Subject: Walking radio-controlled robot for next autumn's range

We supply toys to a large retail chain and would like you to design a two-legged, humanoid, radio-controlled robot for children of eight and up. We expect to sell 20,000 a year. The chain reopens prices every January, so we need a factory cost of 45 euros or less, tooling apart, and room to bring it down later.

The robot should walk forward at 40 mm/s or more on wood, tile or lino, and steer. It should turn at the waist by at least 25 degrees each way. It should raise each arm from hanging to at least 80 degrees with 50 g at the hand, and whatever it holds must stay level. The child turns the head by hand.

It must take our existing plug-in hands. They fit a socket 26 x 19 mm and 17 mm deep, and are driven from behind on its centre line. The drive should give 60 rpm or more against 0.05 N m. Hands go in and come out without a tool. Our transmitter works on 27.145 MHz.

To fit the chain's shelf, the robot may be at most 265 mm wide, 570 mm high and 200 mm deep, in any position of its legs. It may weigh 1.7 kg with its cells. It runs at 6 V and draws about 8 W in play. We want an hour and a quarter of play from a charge, and charging without opening the toy.

Children will grip its limbs while it runs and lift it by one arm. Neither may break it. It has to pass EN 71-1 and EN IEC 62115, and we are particularly worried about fingers near the moving legs.

## Design

**What the legs have to do**

At the 1.7 kg limit the robot weighs 16.7 N. The cost limit rules out a servo at each hip, knee and ankle: that makes six drives and a balancing controller. One motor for both legs would be cheapest, but then steering needs another mechanism. I take one motor and one crank per leg. The cranks run half a turn apart to walk, and one runs alone to steer.

The crank has a 9 mm throw. Its pin carries two links: a 34 mm coupler that rocks the thigh and a 94 mm hip plate that bends the knee. Thigh and shin are each 47 mm between pivots. Behind each runs a stay of the same length, so two parallelograms keep the sole level.

The feet stand 41 mm out and are 54 mm wide, so their inner edges stop 14 mm short of the centre line. The robot therefore cannot balance on one foot. A sideways hip joint would cure that, at the price of two more drives. I let it shuffle. The standing foot rests on inboard rubber pads, 25 mm from the centre. The other slides on outboard PET glides, 62.5 mm out. The standing foot then takes 62.5 / 87.5 = 71 % of the weight. A 69 g steel bar in each foot keeps weight near the floor.

I estimate a 6 mm rise, about 3 mm per radian, and a foot travel of about 20 mm per radian. The crank needs 16.7 N x 3 mm + 1.5 N of sliding x 20 mm, about 0.08 N m. A 130-size motor turns at 9,200 rpm unloaded and stalls at 7 mN m. Through 191.5 to 1 it runs at 7,660 rpm when the crank makes 40 rpm, and has 1.17 mN m left. With four meshes at 87 % that gives 0.13 N m. Two steps a turn, 35 mm each by the linkage layout, make 47 mm/s.

**A narrow gearbox for two legs**

Two separate gearboxes would each need an inner wall. I stack both trains back to back on one 1.6 mm steel plate, with 2 mm shafts pressed through it that serve both sides. The pelvis halves close over them and, bosses and guards apart, are only 23 mm wide together.

When a child holds a leg, the stalled motor could put about 0.77 N m on the crank if its current were not limited. A moulded acetal clutch inside the output gear slips first, at an estimated 0.39 to 0.58 N m depending on grease. Its arms then see about 42 MPa, where acetal yields at some 65; how many slips they last is to be tested. The same clutch serves legs, shoulders and waist. Fourteen compound gears come from three moulds. This sharing is where I look for the 45 euros.

At 0.58 N m the crank pin pushes with 580 / 9 = 64 N while the link stands square to the crank, and with more near dead centre. If the hip plate takes it all, its lower pin pulls 30 mm out from the crank. The crank pin then sees 1.9 N m, or about 300 MPa at 4 mm diameter, which is near the limit of the other pins' soft steel. In the crank's 6 mm long hole that is about 6 x 1,900 / (4 x 36) = 79 MPa. ABS would yield there, so the crank is die-cast zinc, reamed, with a headed steel pin. Near dead centre the load passes that limit, so the crank pin is of the shoulder shaft's steel, hardened likewise. The peak is still to be worked out, for the crank too.

For fingers, an arched guard of 25.2 mm radius stands over each crank. Less the throw and the 4.2 mm eye, 12 mm stays clear.

**Arms that keep the hand level**

A motor at each elbow would work but adds weight and wiring. A second bar behind the arm does it passively. It also keeps the hand's overhang out of the shoulder motor, because the forearm only translates. The motor lifts 50 g plus an arm of about 90 g at 96 mm at most: 0.13 N m. The leg train with one more 3 to 1 stage, 574.6 to 1, is good for 0.3 N m.

The rear bar hangs from a flange that turns on the shoulder axis, so the child can set the forearm's tilt within 12 degrees. An O-ring holds it by friction. It must resist about 0.05 N m, more with a long hand: 50 g at 66 mm, the socket's mouth, and some 60 g of forearm at 30 mm.

Hung straight down, the wrists would pass the hip plates with about 6 mm to spare, which is a finger trap. Splaying the arms by 15 degrees opens that to 25 mm. At 237 mm over the wrists this still fits the width limit.

Lifted by one arm, the robot tips over sideways. The 16.7 N at the wrist then acts up to 104 mm from the shoulder bush, as the wrist lies 96 mm below it and 41 mm outside. That is 1.7 N m, or about 320 MPa at the flat of the 4 mm hardened shaft, which yields at 640 MPa in class 8.8. A sudden lift can double the load and leave no margin, so the hardness must be set for it. The two bushes, 10 mm apart, press on their ABS seats with about 170 N each. The outer seat is the shorter, with about 2.5 mm of full bore, and sees 170 / (7 x 2.5) = 10 MPa.

**Waist, hands and head**

A third train of loose gears would need a case of its own. Instead a bought N20 gearmotor stands in a corner of the pelvis and drives a 60-tooth gear through a 10-tooth pinion. Ribs stop the waist at 30 degrees each way. The chest is screwed to a square mast of glass-filled nylon.

Another N20 in each wrist turns the hand directly. At 0.05 N m, a third of its stall torque, it makes 67 rpm. Pointed dogs let a hand in wherever the drive stopped. A sprung acetal latch holds it and should lift with about 6 N. The neck is a hollow spool, trapped between the chest shells and gripped by another O-ring.

**Power and wires**

Five AA nickel-metal-hydride cells give 6 V and 2,000 mAh, low in the back pack. Legs and shoulders take up to 0.25 A each, the lamps 0.08 A, and waist and hands, which run in turns, about 0.2 A: 1.3 A in all. A socket in the pack's side charges the cells in place.

The motor board sits with the battery, the receiver in the chest, so only eleven wires cross the waist. Their loop rolls in a closed trough, clear of the gears. At 27 MHz a quarter wave is 2.8 m, so any whip is short. I take two of 253 mm in spring steel, one as aerial and one as counterpoise, which the height limit allows. Each has a soft 6 mm tip moulded over a headed end.

**Making and assembling it**

At 20,000 a year the shells and most links are injection-moulded ABS, drafted, mostly with 1.8 mm walls and parted so that most bearings open along the pull. Gears, couplers, knee links and latches are acetal, except the waist's pinion, which is glass-filled nylon. Pins are cold headed and zinc plated. The silver parts are sprayed with their cemented seats masked.

The pelvis is built first, stacked on its plate. Each leg is pinned together on the bench and slides on to the hip axles and crank shaft. Then come waist, abdomen and back tray. The chest front takes the shoulder gearboxes, head and arms, and its leads are plugged in from behind before the rear shell closes. For service, four screws free the battery cover. Two of the chest's screws lie under inserts that peel off.

**Check against the request**

- Size: met without hands. It is 237 of 265 mm over the wrists and 515 of 570 mm over the antennas. With its feet furthest apart it is 182 mm deep: 140 mm feet, 42 mm apart. The limit is 200 mm, which your hands pass if they stand out more than some 48 mm from hanging arms; their length is to be checked.
- Mass: met on my estimate of 1.5 kg; to be weighed.
- Walking: 47 mm/s calculated. Speed, steering and grip are to be tested. It shuffles and wants a smooth floor.
- Waist: met, 30 degrees each way for the 25 asked.
- Arms: range met, 90 degrees for the 80 asked. The motor has the torque for 50 g; the flange's grip, and with it whether the hand stays level, is to be tested. At full forearm tilt the bars meet only some 3 degrees past the limit switch's lower point.
- Head: met, 45 degrees each way.
- Hands: the socket is 17 mm deep, with the drive on its centre line, and measures 26 x 19 mm at its narrowest; with your size at the parting line, the draft would take 0.3 mm off its height. It is to be tried with your hands. The latch as drawn needs a notch in them and the coupling needs dogs; 67 rpm meets your 60 in short spells at 6 V. At the 5 V of low cells it is 100 x 5 / 6 - 33 = 50 rpm, a miss that calls for a stronger gearmotor. The motor then takes about 0.13 A and its resettable fuse holds 0.125 A, so continuous running is to be tested. So is the latch. The fuse must hold well over 0.13 A and still trip when a hand is blocked on low cells, at 0.4 x 5 / 6 = 0.33 A for 5 V, though a blocked hand then strains its gears longer. Whether one fuse can do both is to be checked. Latch and coupling must follow your hands if these lack notch or dogs.
- Supply: 6 V and 7.8 W, met by calculation. 2.0 / 1.3 gives 1.5 hours; to be tested. Charging without opening: met, but at 0.14 to 0.26 A it takes some 14 hours.
- Radio: to be tested. Each receiver needs trimming on the line, which costs time.
- Gripped limbs and lifting: the clutches and, in a steady lift, the shoulder shaft hold by calculation. Near dead centre the crank pins and cranks don't yet, as the peak load there is to be worked out. They and the ABS joints are to be tested, above all the arm's bore on the shaft's flat. The hand drives have no clutch, only a fuse.
- Standards: not met yet between the arm bars and behind the shins, otherwise to be tested. The crank guard gives 12 mm as drawn, with nothing over for play and moulding tolerance, so its radius must grow. By the linkage layout, each shin's inner stay swings between 45 and 33 mm behind the shin's pivot line; less 28 mm of shin and the stay's 4 mm eye, that gap closes from 13 to 1 mm. The gaps between the other leg bars need the finger rods. The arm bars let a finger in part-way up and nearly meet at the end of their travel. Any gap that takes a finger must stay 12 mm open throughout or be shielded, which is to be worked out and may add mouldings.
- Cost: not costed, so neither the 45 euros nor room below them is shown; parts and labour must be priced before release. Shared drives, passive linkages and headed pins serve it. The 70 or so different plastic mouldings work against it, in tooling and in handling.

Five points are still open and hold up the release: the finger gaps, the peak loads on the crank pins, cranks and shoulder shafts, the notch, dogs and length of your hands, the hand motors and their fuses, and the cost. The model that follows doesn't yet have what they may call for.

design.py (build123d, millimetres) builds the pieces and their assembly, and ends with product, the parts list, where each made piece names the folder of its shop programs. Part 1 of 4:

FILE: design.py
"""Radio-controlled biped toy robot. It faces -y; its left side is +x."""

from collections import defaultdict
from functools import cache
from math import acos, atan2, copysign, cos, degrees, dist, hypot, pi, radians, sin, sqrt, tan

from build123d import *


# ---------------------------------------------------------------- sizes
WALL, DRAFT = 1.8, 0.7
BIG, SMALL = 2.6, 2.0  # tapping screws
PIN, AXLE, GEAR_SHAFT = 3.0, 4.0, 2.0  # steel pivots
RUN, SLIP, TIGHT = 0.2, 0.05, -0.05  # on a moulded bore that runs, that only locates or is glued, or that is pressed
SNUG, BORE_TAPER = 0.1, 0.02  # play at hip and knee, where roll play would spoil the gait; draft on a bore's diameter
REAMED, LEAD_IN = 0.03, 0.3  # a reamer's step over or under size; chamfer at the mouth of a bore
SHAFT_FLAT = 1.55  # from the axis of a 4 mm shaft
BUSH_D, BUSH_L, BUSH_OVER = 7.0, 4.0, 0.03  # it is made oversize for an H7 seat
MOTOR_D, MOTOR_FLATS, MOTOR_L, MOTOR_TAIL = 20.0, 15.0, 25.0, (5.0, 2.3)  # 130 size, and its rear bearing boss
N20_W, N20_H, N20_L, N20_SHAFT, N20_HOLES = 12.0, 10.0, 24.0, 9.3, 4.5  # N20 gearmotor
N20_TAIL, N20_TAGS = (5.0, 1.2), 1.5  # its rear bearing boss and solder tags

# Gear train, from the output to the motor: module, wheel teeth, direction of the next shaft
PINION_TEETH, SHIFT, BACKLASH = 10, 0.3, 0.15
LEG_TRAIN = [(0.8, 40, 75), (0.6, 42, 150), (0.5, 38, 165), (0.5, 30, 50)]
ARM_TRAIN = [(0.8, 40, -19), (0.6, 42, 259), (0.5, 38, 190), (0.5, 30, 150), (0.5, 30, 210)]
LEVEL, WHEEL_W, END_PLAY = 3.8, 3.0, 0.2
GEAR_L, PINION_L, PINION_BORE = 2 * LEVEL - END_PLAY, 3.5, GEAR_SHAFT + TIGHT
CLUTCH_R, CLUTCH_HEX, CLUTCH_FROM, CLUTCH_L = 12.6, 5.0, 1.2, 6.8  # bore of the output gear; the shaft's hexagon, and its ends from the gear's back
NOTCHES, NOTCH_HALF = 12, 5.2  # degrees
NOSE = [(-1, 21.3), (0.5, 19.4), (0.5, 17.9), (0.25, 13.9), (0, 10), (-0.45, 3), (-1, 3)]  # height over the gear's bore, and angle from the gap between two arms
CLUTCH_SLOT, SLOT_W, ARM_GAP = (9.9, 8.0, 74), 1.6, 1.0  # the slot behind two arms: radius at its middle and its ends, and half its angle
CLUTCH_SLIP = 0.45  # N m
CAM_R, CAM_LOBE, CAM_NOSES = 4.5, 5.7, (3.7, 2.2)
SWITCH_AT, SWITCH_PEGS = (-14.0, -4.7), 1.8
LEG_SWITCH, ARM_SWITCH = 30, -30  # every switch is set to make at 0.6 of lift: at both ends of a shoulder's range, and in the middle of the waist's

# Leg linkage, (y, z)
HIP, CRANK, THROW = (-10.0, 156.0), (2.0, 199.0), 9.0
THIGH_L, SHIN_L, COUPLER_L, HIP_PLATE_L, ANKLE_H = 47.0, 47.0, 34.0, 94.0, 62.0
THIGH_PIN, SHIN_PIN = (-28.0, 27.0), (22.0, -6.0)
THIGH_STAY, SHIN_STAY = (22.0, -6.0), (42.0, -15.0)
REAR_HIP = (HIP[0] + THIGH_STAY[0], HIP[1] + THIGH_STAY[1])
CRANK_ANGLE = {1: 30, -1: 210}
# Lanes of the left leg, in x
LEG_X, FOOT_X, SHIN_GAP = 37.0, 41.0, 18.7
CRANK_X, COUPLER_X, PISTON_X, THIGH_X, HIP_PLATE_X, HEEL_X = 12.8, 22.5, 22.5, 34.5, 41.2, 46.5
BAR_W, EYE_R, KNEE_R = 4.0, 4.5, 11.3
KNEE_SLEEVE, RAM_EYE = (6.2, 21.3), (-2.5, 3.7)  # diameter and inner end of the thigh's knee bearing; faces of a ram's eye, from its lane
CRANK_W, CRANK_BOSS, CRANK_R, SET_SCREW = 5.8, 6.0, 7.5, (3.0, 4.0)
AXLE_HALF, CLIP_X, CLIP_GROOVE, CLIP_W = 40.5, 38.7, 3.2, 0.65
SHIN_PIN_L, SHIN_BOSS, SHIN_GROOVE = 50.0, 5.5, 2.3  # pins of knee and ankle: length, the bosses between their head and E-clip, and the clip's groove
WRIST_PIN_L, WRIST_DOME = 29.0, 14.3
PIVOT_L, HEEL_PIN_L, CRANK_PIN_L, PIVOT_HEAD, CRANK_PIN_HEAD = 18.4, 40.0, 36.0, (5.4, 1.5), (7.2, 2.4)
SHIELD_SCREW, SHIN_SCREW = -24.0, -24.0

# Foot, from the ankle
FOOT_W, INSTEP_W, INSTEP_H, HEEL_H, SOLE_PAD = 27.0, 23.0, 52.5, 41.0, (18.0, 30.0, 1.0)
SOLE_PADS = [(-16, -33), (-16, 64)]  # inboard: the standing foot grips on rubber
SOLE_GLIDE, GLIDE_X = (9.0, 30.0, 1.0), 21.5  # outboard, beside the pads: the lifted foot slides on these with a third of the weight
FOOT_SCREWS = [(-42, 11), (-16, 29), (30, 11), (66, 11)]
WEIGHT, WEIGHT_AT = (44.0, 25.0, 8.0), (4.0, 7.4)

# Pelvis and abdomen
PELVIS_W, PELVIS_TOP, PLATE_W = 11.5, 246.5, 0.8
PELVIS_SCREWS = [(-20, 213), (11, 238), (14, 176), (-17, 178)]
BELLY_W, BELT_W, BELLY_Z, BELT_Z, WAIST_Z = 37.3, 42.0, 213.5, 241.5, 257.4
BELLY_FRONT, BELT_FRONT, BELLY_BACK = -31.0, -36.0, 28.0
BELT_SCREW, CLAMP_X = (34.0, 250.2), 5.0
SIDE_SCREWS = {-1: (-15.0, 223.6), 1: (12.5, 226.7)}  # (y, z) in the front and the rear shell
GUARD_R, GUARD_X, GUARD_ENDS = 25.2, 34.8, (-27.7, 22.7)  # the arch over each crank stays 12 clear of all that turns, so that no finger is nipped
WAIST_TEETH, WAIST_ANGLE, WAIST_CAM, WAIST_SWITCH_Z = 60, 130, -50, 252.1  # the waist's gear, the direction of its motor, and the turn of its clutch
WAIST_RANGE, WAIST_STOP = 30, (14.0, 12.6)  # x of the two stop ribs, and y of their ends
WAIST_BUSH_Z, WAIST_MOTOR_Z, WAIST_SHAFT_TOP = 243.7, 245.8, 261.5
SPINDLE_D, SPINDLE_SQUARE, MAST_TOP, MAST_SCREWS = 15.0, 10.0, 288.0, (266.0, 284.0)  # the chest is screwed to the spindle's square mast at two heights

# Back pack
PACK_SPLIT, PACK_FACE = 50.0, 62.0
TRAY_SCREWS = [(5, 241.5), (-5, 241.5), (31, 228.3), (-31, 228.3)]
COVER_SCREWS = [(55.0, 246.0), (55.0, 156.0)]
WIRE_WINDOW = (26.8, 33.3, 232.5, 243.0)  # it passes a 4-way plug
TROUGH_W, TROUGH_Z = 23.0, 246.5  # half width and floor of the closed trough in which the waist bundle's loop rolls
BUNDLE_D, P_CLIP = 3.5, (6.0, 1.0, 5.7)  # width and thickness of the bundle's two clips, and the reach to their screws
TRAY_CLIP, CHEST_CLIP = (-20.3, 47.9, 240.5), (0.0, 36.4, 271.5)
POWER_Z, POWER_Y, POWER_HOLES, POWER_TRAVEL = 237.0, 54.0, 9.5, 4.0
CELL_D, CELL_L, BATTERY_AT = 14.5, 51.0, (0.0, 30.0, 172.0)  # five AA cells
BOARD_T = 1.6
MOTOR_BOARD, MOTOR_BOARD_AT = (62.0, 32.0), (0.0, 34.0, 215.0)
MOTOR_BOARD_HOLES = [(x, y) for x in (-27.5, 27.5) for y in (-8.5, 12.5)]
MOTOR_BOARD_PLUGS = {"bundle": (11, 0, -12.5), "left leg": (4, 19.2, -6), "right leg": (4, -19.2, -6), "waist": (4, -18.5, -12.5)}
POWER_PLUGS = {"battery": (14.5, 10.6), "switch": (25.8, 2.2)}
JACK_PINS, POWER_PINS, POWER_PIN_HOLE = [(13.7, 0), (7.7, 0), (10.7, -4.7)], [(-1.98, 0.55), (1.98, 0.55)], 1.7  # from the socket's mouth, and from the middle of a JST VH header
JACK, JACK_AT, JACK_AXIS = (14.4, 9.0, 11.0), (-33.2, 4.4), 6.5  # charging socket for a 5.5 x 2.1 barrel plug: size, middle of its mouth, height of its axis

# Chest
CHEST_Z, CHEST_TOP, CHEST_W, FLANK_W = 258.2, 305.8, 43.5, 57.0
CHEST_FRONT, FLANK_FRONT, FLANK_BACK, CHEST_BACK = -35.5, -27.5, 36.0, 47.0
POD_X, POD_R, POD_TOP, POD_FRONT, POD_BACK, POD_WALL = 50.15, 7.15, 317.7, -31.0, 35.0, 2.2
LENS_Y, LENS_Z, POD_LAMPS = -32.5, (273.5, 312.8), (282.0, 302.0)
CHEST_SCREWS = [(24.0, 283.0), (10.5, 264.0)]
PANEL_SCREWS, CASE_SCREWS, CASE_EAR = [(9.0, 297.3), (9.0, 280.5)], [(34.0, 283.0), (34.0, 290.0)], -14.0
LID_X, LID_T, LID_SCREWS = 51.8, 1.5, [(-20.0, 286.5), (26.6, 265.2)]
CASE_X = LID_X - 3 * LEVEL - 1.8
INSERT = (11.0, 29.0, 278.0, 287.8)
ARM_WIRE, BUNDLE_SLOT = (17.0, 306.4), (8.2, 18.2, CHEST_CLIP[1])  # the hole behind each flange; width and centres of the slot that passes the bundle's plug
LEAD_D, TIE, TIE_STRIP, TIE_SLOT = 2.0, (2.5, 1.0), (2.0, 1.5), (2.9, 1.4)  # a hand's lead; sections of its cable ties, of the strip that each goes round and of the slots beside it
LID_TIE_Y, BAR_TIE = 23.3, 20.0  # where the lead is tied to the gearbox's lid, and how far down the front bar
RECEIVER, RECEIVER_AT = (72.0, 34.0), (0.0, 12.0, 285.5)  # its parts face the back, so its own x runs to the right
RECEIVER_HOLES = [(-32.5, -13.5), (32.5, -13.5), (-32.5, 13.5), (32.5, 13.5)]
RECEIVER_PLUGS = {"bundle": (11, 0, -13.5), "right arm": (4, 22.5, -13.5), "left arm": (4, -22.5, -13.5), "right hand": (3, 24.5, 13.5), "left hand": (3, -24.5, 13.5),
                  "right pod": (2, 16, 13.5), "left pod": (2, -16, 13.5), "eye": (2, 8.5, 13.5)}
AERIAL_PADS = [(33.0, 6.0), (-33.0, 6.0)]
ANTENNA_D, ANTENNA_ROOT, ANTENNA_R, ANTENNA_TAIL = 1.2, (38.4, 266.6), 2.5, 4.0  # its foot hooks round the chest's back wall
ANTENNA_TOE = (60.0, 1.2)  # bend and length of the end that catches over the terminal
ANTENNA_BEND, ANTENNA_SPLAY, ANTENNA_WHIP, ANTENNA_HEAD = 174.0, 12.0, 253.0, (2.2, 0.8)
ANTENNA_SCREW, TERMINAL, LEDGE_Y = (-2.3, 2.0), (5.6, 0.8, 9.0), 39.4  # the screw's place across and up the tail; ring, thickness and reach of its terminal

# Head
NECK_D, NECK_Z, NECK_RING, NECK_LUG, NECK_RANGE = 13.0, 309.5, 306.5, (3.5, 12.5), 45
EYE_Z, EYE_D, EYE_SEAT, FIN_FACE, FIN_Z = 328.5, 19.4, -17.0, -12.0, 329.4
HEAD_SCREWS = [(4.8, 348.4), (15.7, 317.8)]

# Arms
SHOULDER, ARM_L, REAR_BAR, SPLAY, WRIST_X = (0.0, 294.5), 96.0, (19.0, -12.5), 15.0, 95.5
BARREL_D, BARREL_X, FLANGE_X, HUB_D, HUB_RING = 14.5, (63.3, 88.0), (59.9, 63.0), 13.0, 57.45
TILT_PEG, TILT_PEG_D, TILT_RANGE, SHOULDER_RANGE = 16.0, 5.4, 12, (-20, 90)
CAP_SCREWS, CAP_SEAT = [(72.4, -6.8), (81.4, -6.8)], 2.2
ARM_ANGLE, TILT = {1: 5, -1: 5}, {1: 9, -1: 0}
CRANK_SHAFT = (0.1, PLATE_W + END_PLAY + CLUTCH_FROM, CRANK_X, CRANK_X + CRANK_W)  # x of the inner end, the hexagon, the flat and the outer end
ARM_SHAFT = (CASE_X + 1.5, LID_X - END_PLAY - CLUTCH_L, BARREL_X[0], 81.3)
ARM_THREAD, ARM_STUD = 3.0, 5.7  # the hexagon inside and an M3 lock nut outside hold each arm on
WRIST_W, WRIST_FACE, WRIST_TOP, WRIST_BOTTOM, BAR_END = 19.0, -66.0, 10.0, -23.0, 9.0
SOCKET, SOCKET_Z, HAND_MOTOR_Y = (26.0, 19.0, 17.0), -6.0, -34.2
WRIST_SCREWS = [(-36.5, -16.8), (-14.5, -16.8), (-18.5, 3.6)]
LEAD_GROOVE, LEAD_COLLAR = (83.7, 4.4), (-0.6, -9.0)  # the hand's lead: (x, y) where it crosses the barrel, and (y, z) of its collar in the wrist


# ---------------------------------------------------------------- modelling helpers
# An outline across "x" is given as (y, z), across "y" as (x, z), across "z" as (x, y).
CUT = Mode.SUBTRACT


def spot(axis, p, t):
    return {"x": Vector(t, p[0], p[1]), "y": Vector(p[0], t, p[1]), "z": Vector(p[0], p[1], t)}[axis]


def rect(u0, u1, v0, v1):
    """Its sides count from the lower one: bottom, right, top, left."""
    return [(u0, v0), (u1, v0), (u1, v1), (u0, v1)]


def both(*half):
    """A symmetric outline from its right half, given from the bottom up."""
    return [*half, *((-u, v) for u, v in reversed(half) if u)]


def polar(centre, radius, angle):
    return centre[0] + radius * cos(radians(angle)), centre[1] + radius * sin(radians(angle))


def inset(outline, by):
    """The outline with its sides moved in: one amount for all, or one for each side."""
    n = len(outline)
    by = list(by) if isinstance(by, (list, tuple)) else [by] * n
    sides = list(zip(outline, outline[1:] + outline[:1]))
    hand = copysign(1, sum(p[0] * q[1] - q[0] * p[1] for p, q in sides))
    lines = []
    for (p, q), d in zip(sides, by):
        a, b = hand * (p[1] - q[1]) / dist(p, q), hand * (q[0] - p[0]) / dist(p, q)
        lines.append((a, b, a * p[0] + b * p[1] + d))
    return [((c * e - f * b) / (a * e - d * b), (a * f - d * c) / (a * e - d * b)) for (a, b, c), (d, e, f) in zip(lines[-1:] + lines, lines)]


def flat_loft(rings):
    """A ruled loft through polygons, with plane faces."""
    panes = [rings[0], rings[-1]]
    for low, high in zip(rings, rings[1:]):
        for k in range(len(low)):
            a, b, c, d = low[k - 1], low[k], high[k], high[k - 1]
            panes += [[a, b, c, d]] if abs((b - a).cross(c - a).normalized().dot(d - a)) < 1e-7 else [[a, b, c], [a, c, d]]
    solid = Solid(Shell([Face(Wire.make_polygon(pane)) for pane in panes]))
    return solid if solid.volume > 0 else Solid(solid.wrapped.Reversed())


def form(axis, outline, *levels):
    """A loft of one outline through levels (place on the axis, inset)."""
    return flat_loft([[spot(axis, p, t) for p in inset(outline, by)] for t, by in levels])


def lean(a, b):
    return abs(b - a) * tan(radians(DRAFT))


def pad(axis, outline, a, b, bevel=0):
    """A drafted extrusion from a to b. bevel moves the sides further in at b."""
    return form(axis, outline, (a, 0), (b, [v + lean(a, b) for v in bevel] if isinstance(bevel, (list, tuple)) else bevel + lean(a, b)))


def block(axis, outline, a, b, edge=1.0, depth=None):
    """A drafted extrusion from a to b whose far edges are chamfered: edge across (one amount, or one for each side) and depth along."""
    edges = list(edge) if isinstance(edge, (list, tuple)) else [edge] * len(outline)
    knee = b - copysign(depth or max(edges), b - a)
    return form(axis, outline, (a, 0), (knee, lean(a, knee)), (b, [v + lean(a, b) for v in edges])).clean()


def trim(solid, point, normal):
    """What lies behind a plane."""
    return solid.split(Plane(origin=point, z_dir=normal), Keep.BOTTOM).solid()


def room(solid, opening, wall=WALL):
    """The inside of a convex solid, open on the face that looks the given way."""
    box = solid.bounding_box()
    inner = Solid.make_box(*(v + 4 for v in box.size), Plane(box.min - Vector(2, 2, 2)))
    for face in solid.faces():
        out = face.normal_at()
        inner = trim(inner, face.center() + out * (1 if out.dot(Vector(opening)) > 0.9999 else -wall), out)
    return inner


def hollow(rooms, keep=()):
    """Shells the piece that is being built, and leaves its bosses and ribs standing."""
    space = rooms[0].fuse(*rooms[1:]) if len(rooms) > 1 else rooms[0]
    add(space.cut(*keep) if keep else space, mode=CUT)


def pair(solid):
    return [solid, solid.mirror(Plane.YZ)]


def sides(*points):
    return [(side * u, v) for u, v in points for side in (1, -1)]


def slab(axis, outline, a, b):
    return form(axis, outline, (a, 0), (b, 0))


def brick(x0, x1, y0, y1, z0, z1):
    return slab("z", rect(x0, x1, y0, y1), z0, z1)


def turned(axis, centre, *steps):
    """A solid of revolution through steps (diameter, place on the axis)."""
    line = [(0, steps[0][1]), *steps, (0, steps[-1][1])]
    line = [p for p, q in zip(line, line[1:] + [None]) if p != q]
    section = Face(Wire.make_polygon([spot(axis, (centre[0] + d / 2, centre[1]), t) for d, t in line]))
    return Solid.revolve(section, 360, Axis(spot(axis, centre, 0), spot(axis, (0, 0), 1)))


def rod(axis, centre, d, a, b):
    return turned(axis, centre, (d, a), (d, b))


def post(axis, centre, d, a, b):
    """A boss or hole with one degree of draft, d across at a."""
    return turned(axis, centre, (d, a), (d - 2 * abs(b - a) * tan(radians(1)), b))


def bore(axis, centre, d, a, b):
    """A through hole for a pin: 2.8 long at its size, with the least draft and a lead-in toward both mouths."""
    a, b = sorted((a, b))
    mid, wide = (a + b) / 2, d + BORE_TAPER * ((b - a) / 2 - 1.4 - LEAD_IN)
    mouth = wide + 2 * LEAD_IN
    return turned(axis, centre, (mouth, a - 0.5), (mouth, a), (wide, a + LEAD_IN), (d, mid - 1.4), (d, mid + 1.4), (wide, b - LEAD_IN), (mouth, b), (mouth, b + 0.5))


def seat(axis, centre, d, mouth, floor, land=None):
    """A hole for a shaft or a bush, with a lead-in. With land, it is at its size for that length from the floor, and drafted above."""
    way = copysign(1, floor - mouth)
    wide = d + BORE_TAPER * (abs(floor - mouth) - land - LEAD_IN) if land else d
    straight = [(d, floor - way * land)] if land else []
    return turned(axis, centre, (wide + 2 * LEAD_IN, mouth - way * 0.5), (wide + 2 * LEAD_IN, mouth), (wide, mouth + way * LEAD_IN), *straight, (d, floor))


def hexagon(axis, flats, a, b, taper=0):
    """It has a corner on its first axis; taper moves its flats in at b."""
    return form(axis, [polar((0, 0), flats / sqrt(3), 60 * k) for k in range(6)], (a, 0), (b, taper))


def flatted(axis, d, flat, a, b):
    """A shaft or bore with a flat on its first axis."""
    return rod(axis, (0, 0), d, a, b).cut(slab(axis, rect(flat, d, -d, d), min(a, b) - 1, max(a, b) + 1)).solid()


def tap_boss(axis, centre, face, root, d):
    return turned(axis, centre, (2 * d - 0.2, face), (2 * d - 0.2 + 2 * lean(face, root), root))


def pilot(axis, centre, face, root, d, depth=None):
    """The hole for a tapping screw, with a lead-in."""
    way, core, depth = copysign(1, root - face), round(0.8 * d + 0.06, 1), depth or 3 * d
    return turned(axis, centre, (core + 0.3, face - way * 0.5), (core + 0.3, face), (core, face + way * 0.4), (core - 0.024 * depth, face + way * depth))


def spigot(axis, centre, face, root, d):
    """The tip of a tap boss, which stands past the parting and locates the other half."""
    return rod(axis, centre, 2 * d - 0.2, face, face - copysign(1, root - face))


def well_boss(axis, centre, face, root, d):
    return turned(axis, centre, (1.9 * d + 2.6, face), (1.9 * d + 2.6 + 2 * lean(face, root), root))


def well_seat(face, root, d):
    return face + copysign(1 + 0.7 * d, root - face)


def well(axis, centre, face, root, d):
    """The socket for the spigot, the clearance hole and the sunk seat of a screw's head."""
    way, floor, head = copysign(1, root - face), well_seat(face, root, d), 1.9 * d + 0.4
    return turned(axis, centre, (2 * d, face - way), (2 * d, face + way), (d + 0.25, face + way), (d + 0.25, floor), (head, floor), (head + 2 * lean(floor, root), root))


def belt(axis, eyes, t):
    """The sketch that a band takes round circles (u, v, radius), given anticlockwise; a negative radius is a hollow."""
    runs = []
    for p, q in zip(eyes, eyes[1:] + eyes[:1]):
        out = degrees(atan2(q[1] - p[1], q[0] - p[0]) - acos((p[2] - q[2]) / dist(p[:2], q[:2])))
        runs.append((polar(p, p[2], out), polar(q, q[2], out), out))
    edges = []
    for eye, before, after in zip(eyes, runs[-1:] + runs, runs):
        sweep = (after[2] - before[2]) % 360 - 360 * (eye[2] < 0)
        if eye[2]:
            edges.append(Edge.make_three_point_arc(*(spot(axis, p, t) for p in (before[1], polar(eye, eye[2], before[2] + sweep / 2), after[0]))))
        edges.append(Edge.make_line(spot(axis, after[0], t), spot(axis, after[1], t)))
    return Face(Wire(edges))


def link(axis, eyes, a, b, draft=None):
    """A drafted extrusion of a band's sketch from a to b."""
    sketch, way = belt(axis, eyes, a), spot(axis, (0, 0), b - a)
    sketch = sketch if sketch.normal_at().dot(way) > 0 else -sketch
    return Solid.extrude(sketch, way) if draft == 0 else Solid.extrude_taper(sketch, way, draft or DRAFT)


def stroke(*line, width=0.6):
    """The outline of a groove or rib along a line."""
    ways = [atan2(q[1] - p[1], q[0] - p[0]) for p, q in zip(line, line[1:])]
    turns = [(a, (b - a + pi) % (2 * pi) - pi) for a, b in zip(ways[:1] + ways, ways + ways[-1:])]
    edge = lambda side: [polar(p, side * width / 2 / cos(turn / 2), degrees(a + turn / 2) + 90) for p, (a, turn) in zip(line, turns)]
    return edge(-1) + edge(1)[::-1]


def slotted_head(centre, d, face, out, angle):
    """Cutters for a moulded screw head on a face across y: its ring and its slot."""
    a, b = face + out * 0.3, face - out * 0.4
    ring = rod("y", centre, d, a, b).cut(rod("y", centre, d - 1.1, a, b))
    return ring.fuse(slab("y", stroke(polar(centre, d / 2 - 0.3, angle), polar(centre, 0.3 - d / 2, angle)), a, b))


def tip_radius(module, teeth, shift):
    """Shifted pinions are topped a little, to keep a land."""
    return module * (teeth / 2 + 1 + shift - 0.1 * (shift > 0))


def gear_sketch(module, teeth, shift, t, axis="x", first=0, count=None):
    """Involute teeth, 20 degrees, with a tooth on the first axis of the outline; count gives a sector of so many teeth, down to the centre."""
    pitch, base = module * teeth / 2, module * teeth / 2 * cos(radians(20))
    tip, root = tip_radius(module, teeth, shift), pitch - module * (1.25 - shift)
    involute = lambda r: sqrt(max(r * r / base / base - 1, 0)) - acos(min(base / r, 1))
    half = lambda r: degrees((pi / 2 + 2 * shift * tan(radians(20)) - BACKLASH) / teeth + involute(pitch) - involute(r))
    flank, edges = [root, (root + tip) / 2, tip], []
    for k in range(count or teeth):
        at = lambda r, side, k=k: spot(axis, polar((0, 0), r, first + 360 * k / teeth + side * half(r)), t)
        edges += [Edge.make_three_point_arc(*(at(r, -1) for r in flank)), Edge.make_line(at(tip, -1), at(tip, 1)), Edge.make_three_point_arc(*(at(r, 1) for r in flank[::-1]))]
        edges.append(Edge.make_line(at(root, 1), at(root, -1, k + 1) if k + 1 != count else spot(axis, (0, 0), t)))
    if count:
        edges.append(Edge.make_line(spot(axis, (0, 0), t), edges[0].start_point()))
    return Face(Wire(edges))


def train(output, stages):
    """The centres of a gear train's shafts, from the output to the motor."""
    centres = [output]
    for module, teeth, way in stages:
        centres.append(polar(centres[-1], module * (teeth + PINION_TEETH) / 2, way))
    return centres


def turn(p, angle, origin=(0, 0)):
    return polar(origin, hypot(*p), degrees(atan2(p[1], p[0])) + angle)


def other_hand(piece):
    with BuildPart() as part:
        add(piece)
        mirror(about=Plane.YZ, mode=Mode.REPLACE)
    return part.part


# ---------------------------------------------------------------- head
FRONT, BACK, LEFT, RIGHT, UP, DOWN = (0, -1, 0), (0, 1, 0), (1, 0, 0), (-1, 0, 0), (0, 0, 1), (0, 0, -1)
CREST = both((13.2, 329), (8.6, 352.5))
DOME = both((18, 326), (16.3, 341), (8, 344.8))
FINS = both((0, 320.3), (35.5, 325.2), (35.5, 334), (0, 337))
JAW = both((12.8, 312.3), (19.7, 313.8), (19.2, 330))
COLLAR = rect(-12.4, 12.4, NECK_Z, 320)
FIN_WINDOW = [(14.8, -4.7), (33, -2.7), (33, 2.7), (14.8, 4.7)]


def neck_half(way):
    """Half of the hollow spool that the chest traps."""
    flange = rod("z", (0, 0), 17, 300, 305) & pad("y", rect(-9, 9, 301.8, 303.7), 0, way * 9)
    return trim(rod("z", (0, 0), NECK_D, 303, NECK_Z + 1), (0, 0, 0), (0, -way, 0)).fuse(flange)


def make_head_front():
    crest = trim(block("y", CREST, 0, -20, 0.6), (0, -20, 336), (0, -1, 0.28))
    skins = [crest, block("y", DOME, 0, -9, 2), block("y", FINS, 0, FIN_FACE, 0.4), block("y", JAW, 0, -15, [0.5, 2, 0, 2, 0.5, 0.5], 3), block("y", COLLAR, 0, -11, 1)]
    seats = [rod("y", (0, EYE_Z), 22, EYE_SEAT + 1.6, -21), *pair(pad("y", rect(12.6, 21, 322.6, 336), -16, FIN_FACE + WALL)), *pair(pad("y", rect(15.4, 21, 313, 319.6), -16, 0))]
    barrel = turned("y", (0, EYE_Z), (23.6, -6), (23.2, -21.2), (22, -22))
    with BuildPart() as part:
        add(skins + [barrel, neck_half(-1)])
        add(block("y", both((9.6, 314), (9.1, 318.4)), -13.5, -20, [1, 0.3, 1, 1], 2))  # chin
        add(trim(pad("y", both((3.4, 343), (4.9, 351.6)), -14.8, -20, 0.3), (0, -21, 336), (0, -1, 0.28)))  # brow plate
        hollow([room(s, BACK) for s in skins], [tap_boss("y", p, 0, -21, SMALL) for p in sides(*HEAD_SCREWS)] + seats)
        add([spigot("y", p, 0, -21, SMALL) for p in sides(*HEAD_SCREWS)])
        add(pad("y", rect(-NECK_LUG[0], NECK_LUG[0], 301.9, 303.6), -7, -NECK_LUG[1]))  # stop lug
        add([pilot("y", p, 1, -21, SMALL, 9) for p in sides(*HEAD_SCREWS)], mode=CUT)
        add([rod("z", (0, 0), 9, 300, 313), post("y", (0, EYE_Z), 19.8, -5, EYE_SEAT + 1.6)], mode=CUT)
        add(turned("y", (0, EYE_Z), (3 + SLIP, -14), (3 + SLIP, EYE_SEAT), (EYE_D + 0.1, EYE_SEAT), (EYE_D + 0.3, -23)), mode=CUT)
        window = [(x, z + FIN_Z) for x, z in FIN_WINDOW]
        add(pair(pad("y", inset(window, -0.12), -16, FIN_FACE + 0.7)) + pair(slab("y", inset(window, 1.4), FIN_FACE + 2.5, FIN_FACE)), mode=CUT)
        add([rod("y", p, 1.2, -20 + 0.28 * (p[1] - 336) + 0.6, -22) for p in sides((7.2, 347.2), (9.1, 339.2))], mode=CUT)
        add(pair(slab("y", [(11, 314.4), (17, 315.4), (17, 318.6), (12.2, 318.6)], -14.4, -16)), mode=CUT)  # cheek recesses
    return part.part


def make_head_rear():
    crest = trim(block("y", CREST, 0, 21, [1.8, 0.6, 1.8, 0], 10), (0, 19.4, 335), (0, 1, 0.45))
    band = block("y", both((21, 323.6), (21, 335)), 0, 22.5, [9.5, 2.2, 9.5, 0.4], 15)
    jaw = trim(pad("y", JAW, 0, 21), (0, 21, 315.2), (0, 0.4, -1))
    for side in (1, -1):
        jaw = trim(jaw, (side * 11, 21, 0), (side, 0.7, 0))
    skins = [crest, block("y", DOME, 0, 16, [5, 2.2, 1, 2.2, 5, 0], 9), band, block("y", FINS, 0, 5, 0.8), jaw, block("y", COLLAR, 0, 13, 1.2)]
    with BuildPart() as part:
        add(skins + [neck_half(1)])
        add([post("y", p, 6.2, 0, 12.5) for p in sides(HEAD_SCREWS[1])])
        backing = [pad("y", rect(-4.2, 4.2, 311, 332.4), 23, 18.6), *pair(trim(pad("y", [(6.4, 341), (11.6, 338), (9.4, 353), (5.6, 353)], 20, 7), (0, 16.2, 335), (0, -1, -0.45)))]  # behind the nape's groove and the crest's steps
        hollow([room(s, FRONT) for s in skins], [well_boss("y", p, 0, 23, SMALL) for p in sides(*HEAD_SCREWS)] + backing)
        add([well("y", p, 0, 23, SMALL) for p in sides(*HEAD_SCREWS)], mode=CUT)
        add(rod("z", (0, 0), 9, 300, 313), mode=CUT)
        add(link("y", [(0, 328, 2.7), (0, 322, 2.7)], 21.1, 24, 0), mode=CUT)  # nape groove
        add([slab("y", rect(-2.6, 2.6, 313, 323.8), 19.8, 24), slab("y", stroke((-2.6, 327), (2.6, 327), width=1), 20.3, 24)], mode=CUT)
        add(pair(trim(slab("y", [(8.4, 342.4), (11.2, 340), (9.2, 353), (7.4, 353)], 8, 20), (0, 17.9, 335), (0, -1, -0.45))), mode=CUT)  # steps in the crest's flanks
        add(pair(slab("z", [(19.4, 9), (21, 9), (18, 15.5), (16.6, 13.5)], 325.3, 331.5)), mode=CUT)  # ear vents
    return part.part


def make_eye_lens():
    crown, rise = 15.0, 6.4
    dome = lambda r: Solid.make_sphere(r, Plane((0, crown - rise, 0)))
    with BuildPart() as part:
        add(rod("y", (0, 0), EYE_D, 0, -8))
        add(dome(crown), mode=Mode.INTERSECT)
        add(dome(crown - 1.4) & rod("y", (0, 0), EYE_D - 2.8, 1, -8), mode=CUT)
    return part.part


def make_fin_window():
    with BuildPart() as part:
        add(block("y", FIN_WINDOW, 0, -1.2, 0.3))
    return part.part


# ---------------------------------------------------------------- chest
FLANKS = rect(-FLANK_W, FLANK_W, CHEST_Z, CHEST_TOP)
SLOPE = tan(radians(DRAFT))


def pod(reach, bottom, wall=0.0):
    """A shoulder pod from the parting to its round end; with wall, its inside."""
    way, r = copysign(1, reach), POD_R - wall
    eyes = [(POD_X - r, -way * bool(wall), 0), (POD_X + r, -way * bool(wall), 0), (POD_X, reach, r - lean(0, reach))]
    solid = link("z", eyes[::int(way)], CHEST_Z + 1 + wall, 320, 0)
    solid = trim(solid, (0, 0, POD_TOP - wall), (0, 0.05 if way > 0 else -SLOPE, 1))
    return trim(solid, (0, reach, bottom + wall), (0, way * (0.4 if way < 0 else SLOPE), -1))


def chest_rings(way):
    """Half of each seat on the parting: neck collar, waist thrust ring and flange bosses."""
    rings = [turned("z", (0, 0), (21, CHEST_TOP - WALL), (21, NECK_Z - 1.2), (18.4, NECK_Z)), rod("z", (0, 0), 24, WAIST_Z - 1, CHEST_Z + 1)]
    rings += pair(rod("x", SHOULDER, 19.5, FLANK_W - 1, FLANGE_X[0]))
    half = pad("y", rect(0.1 - FLANGE_X[0], FLANGE_X[0] - 0.1, WAIST_Z + 0.1, NECK_Z - 0.3), 0, way * 13)
    return [ring & half for ring in rings]


def chest_openings(way):
    grooved = lambda d, groove, a, ring, b: [(d + 0.3, a), (d + 0.3, ring - 1.3), (d + groove, ring - 1.3), (d + groove, ring + 1.3), (d + 0.3, ring + 1.3), (d + 0.3, b)]
    neck = turned("z", (0, 0), *grooved(NECK_D, 3.2, 300, NECK_RING, 312))
    hub = turned("x", SHOULDER, *grooved(HUB_D, 2.9, 54.4, HUB_RING, 61))  # it squeezes the 2 mm cord by 0.55
    half = SPINDLE_SQUARE / 2 + 0.1
    peg_r, peg_z = TILT_PEG_D / 2, SHOULDER[1] - TILT_PEG
    stop = peg_r if way > 0 else -peg_r - TILT_PEG * sin(radians(TILT_RANGE))
    window = pad("y", rect(54.5, 58, peg_z - peg_r - 0.4, peg_z + peg_r + 0.8), -way, stop)
    dimple = turned("z", (POD_X - 0.6, 0), (9, CHEST_Z - 1), (9, CHEST_Z + 0.35), (6.4, CHEST_Z + 0.35), (6.4, CHEST_Z + 0.7))  # stepped round recess under the left flank
    return [neck, dimple, *pair(hub), pad("y", rect(-half - 0.05, half + 0.05, 256, 261), -way, way * half), *pair(window)]


def mast_half(z):
    """Half the width of the waist spindle's tapered mast."""
    return SPINDLE_SQUARE / 2 - lean(WAIST_Z, z)


def boss_webs(half, root):
    """They tie the lower screw bosses to the floor."""
    return [pad("y", rect(x - half, x + half, CHEST_Z, z), root, 0) for x, z in sides(CHEST_SCREWS[1])]


def make_chest_front():
    flanks = block("y", FLANKS, 0, FLANK_FRONT, [1.5, 0, 0, 0])
    breast = block("y", rect(-CHEST_W, CHEST_W, CHEST_Z, CHEST_TOP), 0, CHEST_FRONT, [4.5, 0, 0, 0], 4.5)
    chin = block("y", rect(-41.6, 41.6, CHEST_Z, 271.2), 0, -44, [11, 0, 0, 0], 13)
    for side in (1, -1):
        chin = trim(chin, (0, -44, 0), (side * 0.09, -1, 0))
    pod_room = trim(pod(POD_FRONT, 267.5, POD_WALL), (0, LENS_Y + WALL, 0), FRONT)
    stop_x = NECK_LUG[1] * sin(radians(NECK_RANGE)) + NECK_LUG[0] * cos(radians(NECK_RANGE))
    keep = [tap_boss("y", p, 0, -40, BIG) for p in sides(*CHEST_SCREWS)] + [tap_boss("y", p, CASE_EAR, -36, SMALL) for p in sides(*CASE_SCREWS)]
    keep += pair(pad("y", rect(stop_x - 0.35, stop_x + 3.4, 301.4, 305), -36, -4))  # neck stops
    keep += pair(pad("y", rect(CASE_X - MOTOR_L - 2.3, CASE_X - MOTOR_L + 0.1, 264, 274), -40, ARM_SHAFTS[-1][0] - MOTOR_TAIL[0] / 2 - 1.2))  # they keep the shoulder motors in their cradles
    keep += [tap_boss("y", (0, z), -mast_half(z), -40, BIG) for z in MAST_SCREWS] + boss_webs(2, -40)
    keep += [pad("y", rect(-1.2, 1.2, 258.4, MAST_SCREWS[1]), -40, -SPINDLE_SQUARE / 2 - 0.4)]  # keel between the floor and the mast's bosses
    with BuildPart() as part:
        add([flanks, breast, chin, *pair(pod(POD_FRONT, 267.5))])
        add(pair(pad("y", rect(42, 46, 267.8, CHEST_TOP - 0.1), 0, LENS_Y + 0.1)))
        add(pair(pad("y", rect(40.6, 42.95, 270, 305.2), -35, -39)))  # panel frame
        hollow([room(flanks, BACK), room(breast, BACK), trim(room(chin, BACK), (0, -38.6, 0), FRONT), *pair(pod_room), *pair(pad("y", rect(38, 48, 276, 303), 0.5, -30.2))], keep)
        add(chest_rings(-1) + [spigot("y", p, 0, -40, BIG) for p in sides(*CHEST_SCREWS)])
        add(chest_openings(-1), mode=CUT)
        add(pair(pad("y", rect(POD_X + POD_R - POD_WALL + 0.05, POD_X + POD_R - 0.05, ARM_WIRE[1] - 1.6, ARM_WIRE[1] + 1.6), -0.5, ARM_WIRE[0] - 1.5)))  # they close the rear shell's notches behind the hands' leads
        add([pilot("y", (0, z), -mast_half(z), -40, BIG, 8) for z in MAST_SCREWS], mode=CUT)
        add([pilot("y", p, 1, -40, BIG, 16) for p in sides(*CHEST_SCREWS)] + [pilot("y", p, CASE_EAR, -36, SMALL, 9) for p in sides(*CASE_SCREWS)], mode=CUT)
        add([rod("y", p, SMALL + 0.25, -32, -37) for p in sides(*PANEL_SCREWS)], mode=CUT)
        add(pair(pad("y", rect(43.2, 58, LENS_Z[0] - 0.1, LENS_Z[1] + 0.1), -40, LENS_Y)), mode=CUT)
        add([rod("y", p, 3 + SLIP, LENS_Y - 1, LENS_Y + 2.5) for p in sides(*((POD_X, z) for z in POD_LAMPS))], mode=CUT)
        add(pair(slab("y", rect(47.4, 53, 263.4, 264.3), FLANK_FRONT + 0.7, FLANK_FRONT - 0.5)), mode=CUT)  # slots under the pods
    return part.part


def bundle_slide():
    width, a, b = BUNDLE_SLOT
    return link("z", [(0, a, width / 2 + 0.3), (0, b, width / 2 + 0.3)], 240, 262)


def clip_seat(clip, way):
    """Centre and face of the boss for one of the waist bundle's clips; way leads along y from the bundle to the boss."""
    (x, y, z), (_, thickness, reach) = clip, P_CLIP
    return (x + reach, z), y + way * (BUNDLE_D / 2 + thickness)


def by_antenna(*points):
    """Points given across and up the left whip's foot, as (x, z)."""
    return [turn(p, -ANTENNA_SPLAY, ANTENNA_ROOT) for p in points]


TAIL_Y = FLANK_BACK - WALL - ANTENNA_D / 2


def antenna_slot():
    """The whip's foot is pushed up this slot until its bend straddles the wall and its tail lies in the groove inside."""
    half, r = ANTENNA_D / 2 + 0.1, ANTENNA_D / 2
    inner, outer = TAIL_Y + r, TAIL_Y + 2 * ANTENNA_R - r - 0.05
    section = [(inner - 3.6, -11), (41, -11), (41, 14), (LEDGE_Y + 0.1, 14), (outer, 0), (outer, -0.8), (outer - 1.1, -1.85), (inner + 1.1, -1.85), (inner, -0.8), (inner, ANTENNA_TAIL + 4), (inner - 3.6, ANTENNA_TAIL + 4)]
    return Pos(ANTENNA_ROOT[0], 0, ANTENNA_ROOT[1]) * Rot(Y=ANTENNA_SPLAY) * slab("x", section, -half, half)


def make_chest_rear():
    flanks = block("y", FLANKS, 0, FLANK_BACK, [4.5, 0, 0, 0], 4.5)
    back = block("y", rect(-37.5, 37.5, CHEST_Z, CHEST_TOP), 0, CHEST_BACK, [6.5, 7.3, 0.5, 7.3], 11)
    spine = trim(trim(rod("z", (0, CHEST_BACK - 4.5), 17, 265, 300), (0, CHEST_BACK + 4, 270), (0, 1, -0.8)), (0, CHEST_BACK - 1, 0), FRONT)
    spine = trim(spine, (0, CHEST_BACK - 1, 300), (0, 0.05, 1))
    hood = block("y", rect(-7.4, 7.4, CHEST_Z, 265.6), 0, CHEST_BACK + 0.6, 0.4)
    ledges = pair(block("y", rect(34.2, 42.6, 263.2, 288.4), 35, LEDGE_Y, 0.6))
    clip, clamps = clip_seat(CHEST_CLIP, 1), sides(*by_antenna(ANTENNA_SCREW))
    keep = [well_boss("y", p, 0, 48, BIG) for p in sides(*CHEST_SCREWS)] + [tap_boss("y", *clip, 48, BIG)]
    keep += [pad("y", rect(-16, 16, 297.8, 307), 48, CHEST_BACK - 5.8), *boss_webs(3.9, 48), *pair(pad("y", inset(rect(*INSERT), -1.4), 48, CHEST_BACK - WALL - 0.7))]
    keep += pair(pad("y", by_antenna(*rect(-4.4, 2, -0.4, ANTENNA_TAIL + 1)), 41, TAIL_Y - ANTENNA_D / 2 + 0.04))  # seats of the antennas' terminals
    with BuildPart() as part:
        add([flanks, back, spine, hood, *ledges, *pair(pod(POD_BACK, 278))])
        add(pair(block("y", rect(21.6, 25.8, CHEST_TOP - 0.8, CHEST_TOP + 1.6), 0, 24, [0, 0.6, 1.4, 0.6], 3)))  # ridges on top
        hollow([room(flanks, FRONT), room(back, FRONT), room(hood, FRONT, 1.85), *pair(pod(POD_BACK, 278, POD_WALL))], keep)
        add(chest_rings(1))
        add(chest_openings(1) + [bundle_slide()], mode=CUT)
        add(pair(pad("y", rect(54, 58, ARM_WIRE[1] - 1.7, ARM_WIRE[1] + 1.7), -1, ARM_WIRE[0] + 1.5)), mode=CUT)  # the hands' leads are laid in these notches
        add(pad("y", rect(-14.2, 14.2, 299.9, 308), 49, CHEST_BACK - 4), mode=CUT)  # nape notch
        add(pair(block("y", rect(6.4, 11, 299.7, 302.7), CHEST_BACK - 4.5, CHEST_BACK - 2, 0.3)) + [block("y", both((3.4, 299.7), (5.3, 302), (5.3, 303.9)), CHEST_BACK - 4.5, CHEST_BACK - 2.2, 0.3)])
        add([well("y", p, 0, 49, BIG) for p in sides(*CHEST_SCREWS)] + [pilot("y", *clip, 48, BIG, 6.8)], mode=CUT)
        add(pair(antenna_slot()) + [pilot("y", p, TAIL_Y - ANTENNA_D / 2, 46, SMALL, 5.7) for p in clamps], mode=CUT)
        add(pair(pad("y", rect(36.6, 40.6, 276, 286.4), 33, FLANK_BACK + 0.6)), mode=CUT)  # coring of the ledges
        add(pair(slab("y", inset(rect(*INSERT), -0.1), CHEST_BACK - 0.7, 49)), mode=CUT)
        add([rod("y", p, 1.4, CHEST_BACK - 0.5, 49) for p in sides((20.2, 294.2), (20.2, 272))], mode=CUT)
        add(brick(-42.4, 42.4, LEDGE_Y - 0.8, 55, 279, 279.4).cut(*(Pos(0, -0.3, 0) * s for s in (back, spine, *ledges))), mode=CUT)  # seam across the back
        for z in (280.7, 282.2):
            add(pair(brick(43.5, 57.5, POD_BACK + 3, 44, z, z + 0.6).cut(rod("z", (POD_X, POD_BACK), 2 * POD_R - 1.7, 280, 285))), mode=CUT)
    return part.part


def panel_rolls(shrink, x0=-1.0, x1=42.0):
    """The two rolls of a chest panel, which fall back toward the shoulder."""
    at = lambda y, z: Vector(x0, y + shrink + 0.09 * x0, z)
    edges = [Edge.make_three_point_arc(at(-41.6, 270), at(-44.6, 280), at(-42.6, 289.5)), Edge.make_three_point_arc(at(-42.6, 289.5), at(-44.2, 297), at(-40.6, 307))]
    edges += Wire.make_polygon([at(-40.6, 307), at(-28, 307), at(-28, 270), at(-41.6, 270)], close=False).edges()
    return Solid.extrude(Face(Wire(edges)), Vector(1, 0.09, 0) * (x1 - x0))


@cache
def chest_panel():
    outline = rect(0.4, 40.3, 271.2, 305.2)
    with BuildPart() as part:
        add([panel_rolls(0), panel_rolls(-0.5, -1, 3), panel_rolls(-0.5, 37.7, 42)])
        add(pad("y", outline, CHEST_FRONT, -47), mode=Mode.INTERSECT)
        hollow([panel_rolls(1.5) & pad("y", inset(outline, 1.5), CHEST_FRONT + 1, -47)], [tap_boss("y", p, CHEST_FRONT, -46, SMALL) for p in PANEL_SCREWS])
        add([pilot("y", p, CHEST_FRONT, -46, SMALL, 6.4) for p in PANEL_SCREWS], mode=CUT)
        add(pad("y", rect(28.8, 35.2, 297.6, 301), -46, -37.5), mode=CUT)
    return part.part


def make_chest_panel_left():
    with BuildPart() as part:
        add(chest_panel())
        add(rod("y", (6.6, 300.4), 2.8, -47, -40).cut(panel_rolls(0.4)), mode=CUT)  # dimple
    return part.part


def make_chest_panel_right():
    return other_hand(chest_panel())


def make_pod_lens():
    r, half = POD_R - lean(0, POD_FRONT) - 0.3, (LENS_Z[1] - LENS_Z[0]) / 2 - 0.05
    with BuildPart() as part:
        add(rod("z", (0, POD_FRONT - LENS_Y), 2 * r, -half, half))
        add(pad("y", rect(-8, 8, -half, half), 0, -8), mode=Mode.INTERSECT)
        add(rod("z", (0, POD_FRONT - LENS_Y), 2 * r - 2.6, -half, half) & pad("y", rect(-8, 8, 1.3 - half, half - 1.3), 1, -8), mode=CUT)
    return part.part


def make_rear_insert():
    with BuildPart() as part:
        with BuildSketch(Plane.XZ):
            RectangleRounded(INSERT[1] - INSERT[0], INSERT[3] - INSERT[2], 1.2)
        extrude(amount=-1.0)
    return part.part


ANTENNA_HEEL = polar((-ANTENNA_R, ANTENNA_TAIL), ANTENNA_R, ANTENNA_TOE[0])
ANTENNA_START = polar(ANTENNA_HEEL, ANTENNA_TOE[1], ANTENNA_TOE[0] + 90)
ANTENNA_KNEE = polar((ANTENNA_R, 0), ANTENNA_R, 180 + ANTENNA_BEND)
ANTENNA_END = polar(ANTENNA_KNEE, ANTENNA_WHIP, ANTENNA_BEND - 90)
AT_WHIP_END = Pos(0, *ANTENNA_END) * Rot(X=ANTENNA_BEND - 180)


def whip_end():
    """The last 20 of a whip, with the head that its tip is moulded round."""
    d, height = ANTENNA_HEAD
    return turned("z", (0, 0), (ANTENNA_D, -20), (ANTENNA_D, -height), (d, -height), (d, 0))

def make_antenna():
    """Its tail stands on the origin."""
    with BuildPart() as part:
        with BuildLine(Plane.YZ) as wire:
            Line(ANTENNA_START, ANTENNA_HEEL)
            CenterArc((-ANTENNA_R, ANTENNA_TAIL), ANTENNA_R, ANTENNA_TOE[0], -ANTENNA_TOE[0])
            Line((0, ANTENNA_TAIL), (0, 0))
            CenterArc((ANTENNA_R, 0), ANTENNA_R, 180, ANTENNA_BEND)
            Line(ANTENNA_KNEE, ANTENNA_END)
        with BuildSketch(Plane((0, *ANTENNA_START), z_dir=(0, *polar((0, 0), 1, ANTENNA_TOE[0] - 90)))):
            Circle(ANTENNA_D / 2)
        sweep(path=wire.wire())
        add(AT_WHIP_END * rod("z", (0, 0), ANTENNA_HEAD[0], -ANTENNA_HEAD[1], 0))
    return part.part


TIP_FOOT = -7.4


def make_antenna_tip():
    """From the whip's end."""
    with BuildPart() as part:
        add(turned("z", (0, 0), (6, TIP_FOOT), (5.6, TIP_FOOT + 10)))
        fillet(part.edges().sort_by(Axis.Z)[-1], 2.2)
        add(whip_end(), mode=CUT)
    return part.part


# ---------------------------------------------------------------- gears, clutch and shafts
LEG_SHAFTS, ARM_SHAFTS = train(CRANK, LEG_TRAIN), train(SHOULDER, ARM_TRAIN)


def compound_gear(stage):
    """The wheel of one stage and the pinion of the next slower one."""
    (module, teeth, _), pinion_module = LEG_TRAIN[stage], LEG_TRAIN[stage - 1][0]
    with BuildPart() as part:
        extrude(gear_sketch(module, teeth, -SHIFT, 0), WHEEL_W, dir=LEFT)
        extrude(gear_sketch(pinion_module, PINION_TEETH, SHIFT, WHEEL_W), GEAR_L - WHEEL_W, dir=LEFT)
        add(rod("x", (0, 0), module * (teeth - 3.1) - 3, -1, 1.2).cut(rod("x", (0, 0), 5, -2, 2)), mode=CUT)
        add(rod("x", (0, 0), GEAR_SHAFT + 0.15, -1, GEAR_L + 1), mode=CUT)
    return part.part


def make_first_gear():
    return compound_gear(3)


def make_second_gear():
    return compound_gear(2)


def make_third_gear():
    return compound_gear(1)


def slip_gear(teeth):
    """The last wheel of a train, with the notched bore that the clutch turns in."""
    module = LEG_TRAIN[0][0]
    notch = [(CLUTCH_R - 1, -NOTCH_HALF), (CLUTCH_R + 0.7, -NOTCH_HALF), (CLUTCH_R + 0.7, NOTCH_HALF), (CLUTCH_R - 1, NOTCH_HALF)]
    with BuildPart() as part:
        extrude(gear_sketch(module, teeth, -SHIFT, 0), LEVEL - END_PLAY, dir=LEFT)
        add([rod("x", (0, 0), 2 * CLUTCH_R, CLUTCH_FROM - 0.1, 5), rod("x", (0, 0), BUSH_D + RUN, -1, 5)], mode=CUT)
        add([slab("x", [polar((0, 0), r, a + (k + 0.5) * 360 / NOTCHES) for r, a in notch], CLUTCH_FROM - 0.1, 5) for k in range(NOTCHES)], mode=CUT)
    return part.part


def make_output_gear():
    return slip_gear(LEG_TRAIN[0][1])


def make_clutch():
    """Four spring arms whose noses sit in the output gear's notches, and the cam for the position switch.
    Two arms point each way, and a nose is steep toward its arm's root and gentle toward the tip, so it slips alike both ways and cannot lock:
    at 0.39 N m greased (friction 0.1), 0.47 as the grease thins (0.2) and 0.58 dry (0.3), with 42 MPa in the arms.
    The cam's wide and narrow lobe mark the two ends of a shoulder's range, and tell the two half turns of a crank apart."""
    (wide, narrow), (middle, end, half) = CAM_NOSES, CLUTCH_SLOT
    with BuildPart() as part:
        with BuildSketch(Plane.YZ.offset(CLUTCH_FROM)):
            Circle(CLUTCH_R - 0.4)
            for angle in (0, 180):
                for way in (1, -1):
                    Polygon(*(polar((0, 0), CLUTCH_R + h, angle + way * a) for h, a in NOSE[::-way]), align=None)
                SlotArc(Edge.make_three_point_arc(*(polar((0, 0), r, angle + a) for r, a in ((end, -half), (middle, 0), (end, half)))), SLOT_W, mode=CUT)
                Polygon(*(turn(p, angle) for p in rect(middle, CLUTCH_R + 1, -ARM_GAP / 2, ARM_GAP / 2)), align=None, mode=CUT)
        extrude(amount=LEVEL - END_PLAY - CLUTCH_FROM)
        add(link("x", [(CAM_LOBE - narrow, 0, narrow), (0, 0, CAM_R), (wide - CAM_LOBE, 0, wide), (0, 0, CAM_R)], LEVEL - END_PLAY, CLUTCH_L, 1))
        add(hexagon("x", CLUTCH_HEX + TIGHT, 0, CLUTCH_L + 1), mode=CUT)
        for face, way in ((CLUTCH_FROM, 1), (CLUTCH_L, -1)):
            add(turned("x", (0, 0), (CLUTCH_HEX + 1, face), (CLUTCH_HEX - 0.4, face + way * 0.5)), mode=CUT)
    return part.part


def make_motor_pinion():
    with BuildPart() as part:
        extrude(gear_sketch(LEG_TRAIN[-1][0], PINION_TEETH, SHIFT, 0), PINION_L, dir=LEFT)
        add(bore("x", (0, 0), PINION_BORE, 0, PINION_L), mode=CUT)
    return part.part


SHAFT_CHAMFER = 0.3


def clip_groove(axis, d, start):
    """A cutter for the groove of a DIN 6799 E-clip."""
    return rod(axis, (0, 0), 2 * d, start, start + CLIP_W).cut(rod(axis, (0, 0), d, start - 1, start + 2)).solid()


def collar_profile(start, length=CLUTCH_L - CLUTCH_FROM):
    """The round that a shaft's hexagon lies in; its corners are chamfered at both ends."""
    end, corners = start + length, 5.8
    return [(CLUTCH_HEX - 0.2, start), (corners, start + 0.5), (corners, end - 0.5), (CLUTCH_HEX - 0.2, end)]


def shaft_collar(start, length=CLUTCH_L - CLUTCH_FROM):
    return turned("x", (0, 0), *collar_profile(start, length)) & hexagon("x", CLUTCH_HEX, start - 1, start + length + 1)


def make_crank_shaft():
    """Round in both bushes; the hexagon between them drives it and takes its thrust."""
    _, collar, shoulder, end = (x - CRANK_SHAFT[0] for x in CRANK_SHAFT)
    with BuildPart() as part:
        add(rod("x", (0, 0), AXLE, 0, end))
        chamfer(part.edges().filter_by(GeomType.CIRCLE), SHAFT_CHAMFER)
        add(shaft_collar(collar))
        add(brick(shoulder, end + 1, SHAFT_FLAT, 3, -3, 3), mode=CUT)
    return part.part


def make_shoulder_shaft():
    _, collar, shoulder, end = (x - ARM_SHAFT[0] for x in ARM_SHAFT)
    with BuildPart() as part:
        add(turned("x", (0, 0), (AXLE - 2 * SHAFT_CHAMFER, 0), (AXLE, SHAFT_CHAMFER), (AXLE, end)))
        add(shaft_collar(collar))
        add(brick(shoulder, end + 1, SHAFT_FLAT, 3, -3, 3), mode=CUT)
        add(turned("x", (0, 0), (ARM_THREAD, end), (ARM_THREAD, end + ARM_STUD - 0.4), (ARM_THREAD - 0.8, end + ARM_STUD)))
    return part.part


def motor_section(centre, grow, a, b, taper=0):
    """The flatted round of a 130 motor."""
    d, flats = MOTOR_D + 2 * grow, MOTOR_FLATS / 2 + grow
    y, z = centre
    return turned("x", centre, (d, a), (d + 2 * taper, b)) & form("x", rect(y - d, y + d, z - flats, z + flats), (a - (b - a), taper), (b + (b - a), -2 * taper))


def cradle(centre, floor, way):
    """The collar that a 130 motor is pressed into, and its pocket."""
    collar = motor_section(centre, 1.5, floor - way * 0.6, floor + way * 8, -0.12)
    pocket = motor_section(centre, TIGHT / 2, floor, floor + way * 2.9).fuse(motor_section(centre, TIGHT / 2, floor + way * 2.9, floor + way * 9, 0.15))
    return collar, pocket.fuse(rod("x", centre, 6.6, floor - way * 2, floor + way))


def switch_pegs(output, angle):
    return [turn((SWITCH_AT[0] + u, SWITCH_AT[1]), angle, output) for u in (-SWITCH_PEGS, SWITCH_PEGS)]


# ---------------------------------------------------------------- shoulder gearbox
CASE = [(-24.8, 260.8), (28.6, 260.8), (30.8, 263.2), (30.8, 274), (34, 282), (34, 294), (26, 303), (-24.8, 303)]
HOOD_D, CASE_PIN_L, CASE_PIN_BORE = 37.0, 16.0, GEAR_SHAFT - 0.03
CASE_BUSHES = (LID_X - CLUTCH_L - 2 * END_PLAY - BUSH_L, LID_X - CLUTCH_FROM)  # x of their inner faces


BOARD_LUGS = [(x, RECEIVER_AT[2] + y) for x, y in RECEIVER_HOLES if x > 0]  # the two cases carry the receiver between them


def case_slides(side=1):
    """Side cores for the holes in the ear, and for the pilots in the receiver's lugs."""
    y = RECEIVER_AT[1]
    ear = [(rod("y", (side * x, z), SMALL + 0.25, CASE_EAR + 4, -45), "-Y") for x, z in CASE_SCREWS]
    return ear + [(turned("y", (side * x, z), (1.6, y - 5.2), (1.7, y - 0.6), (2, y - 0.2), (2, 60)), "+Y") for x, z in BOARD_LUGS]


@cache
def make_shoulder_case_left():
    floor, level_1 = CASE_X + 1.5, LID_X - 2 * LEVEL - END_PLAY
    collar, pocket = cradle(ARM_SHAFTS[-1], CASE_X, -1)
    pegs = switch_pegs(SHOULDER, ARM_SWITCH)
    keep = [post("x", p, 4.3, floor - 0.5, level_1) for p in ARM_SHAFTS[1:4]] + [post("x", SHOULDER, BUSH_D + 3.2, floor - 0.5, level_1)]
    keep += [link("x", [(*p, 2) for p in pegs], floor - 0.5, level_1 + 0.2)]
    with BuildPart() as part:
        add([block("x", CASE, LID_X, CASE_X, 0.5), post("x", SHOULDER, HOOD_D, LID_X, LID_X - LEVEL - 1.8), collar])
        add([post("x", p, 4.3, CASE_X + 0.5, CASE_X - 1.4) for p in ARM_SHAFTS[1:4]])  # they close the bores of the gear shafts
        add(pad("x", rect(CASE_EAR, CASE_EAR + 1.9, CASE_SCREWS[0][1] - 4, CASE_SCREWS[1][1] + 2.6), CASE_X + 0.5, CASE_SCREWS[0][0] - 3))
        add([pad("x", rect(RECEIVER_AT[1] - 6.4, RECEIVER_AT[1] + 0.06, z - 2.2, z + 2.2), CASE_X + 0.5, x - 2.4) for x, z in BOARD_LUGS])
        hollow([pad("x", inset(CASE, 1.4), LID_X + 1, floor), post("x", SHOULDER, HOOD_D - 2.8, LID_X + 1, LID_X - LEVEL - 0.3)], keep)
        add([rod("x", p, 1.6, level_1, level_1 + 3) for p in pegs])
        add([pocket] + [s for s, _ in case_slides()], mode=CUT)
        add([seat("x", p, CASE_PIN_BORE, level_1, CASE_X - 0.4, 3) for p in ARM_SHAFTS[1:4]] + [seat("x", ARM_SHAFTS[4], CASE_PIN_BORE, floor, CASE_X)], mode=CUT)
        add([seat("x", SHOULDER, BUSH_D + TIGHT, level_1, CASE_BUSHES[0]), post("x", SHOULDER, AXLE + 0.8, level_1, CASE_X - 1)], mode=CUT)
        add([rod("x", p, SMALL + 0.25, CASE_X - 1, floor + 1) for p in LID_SCREWS] + [rod("x", (-19, 293.5), 3, CASE_X - 1, floor + 1)], mode=CUT)
    return part.part


def make_shoulder_case_right():
    return other_hand(make_shoulder_case_left())
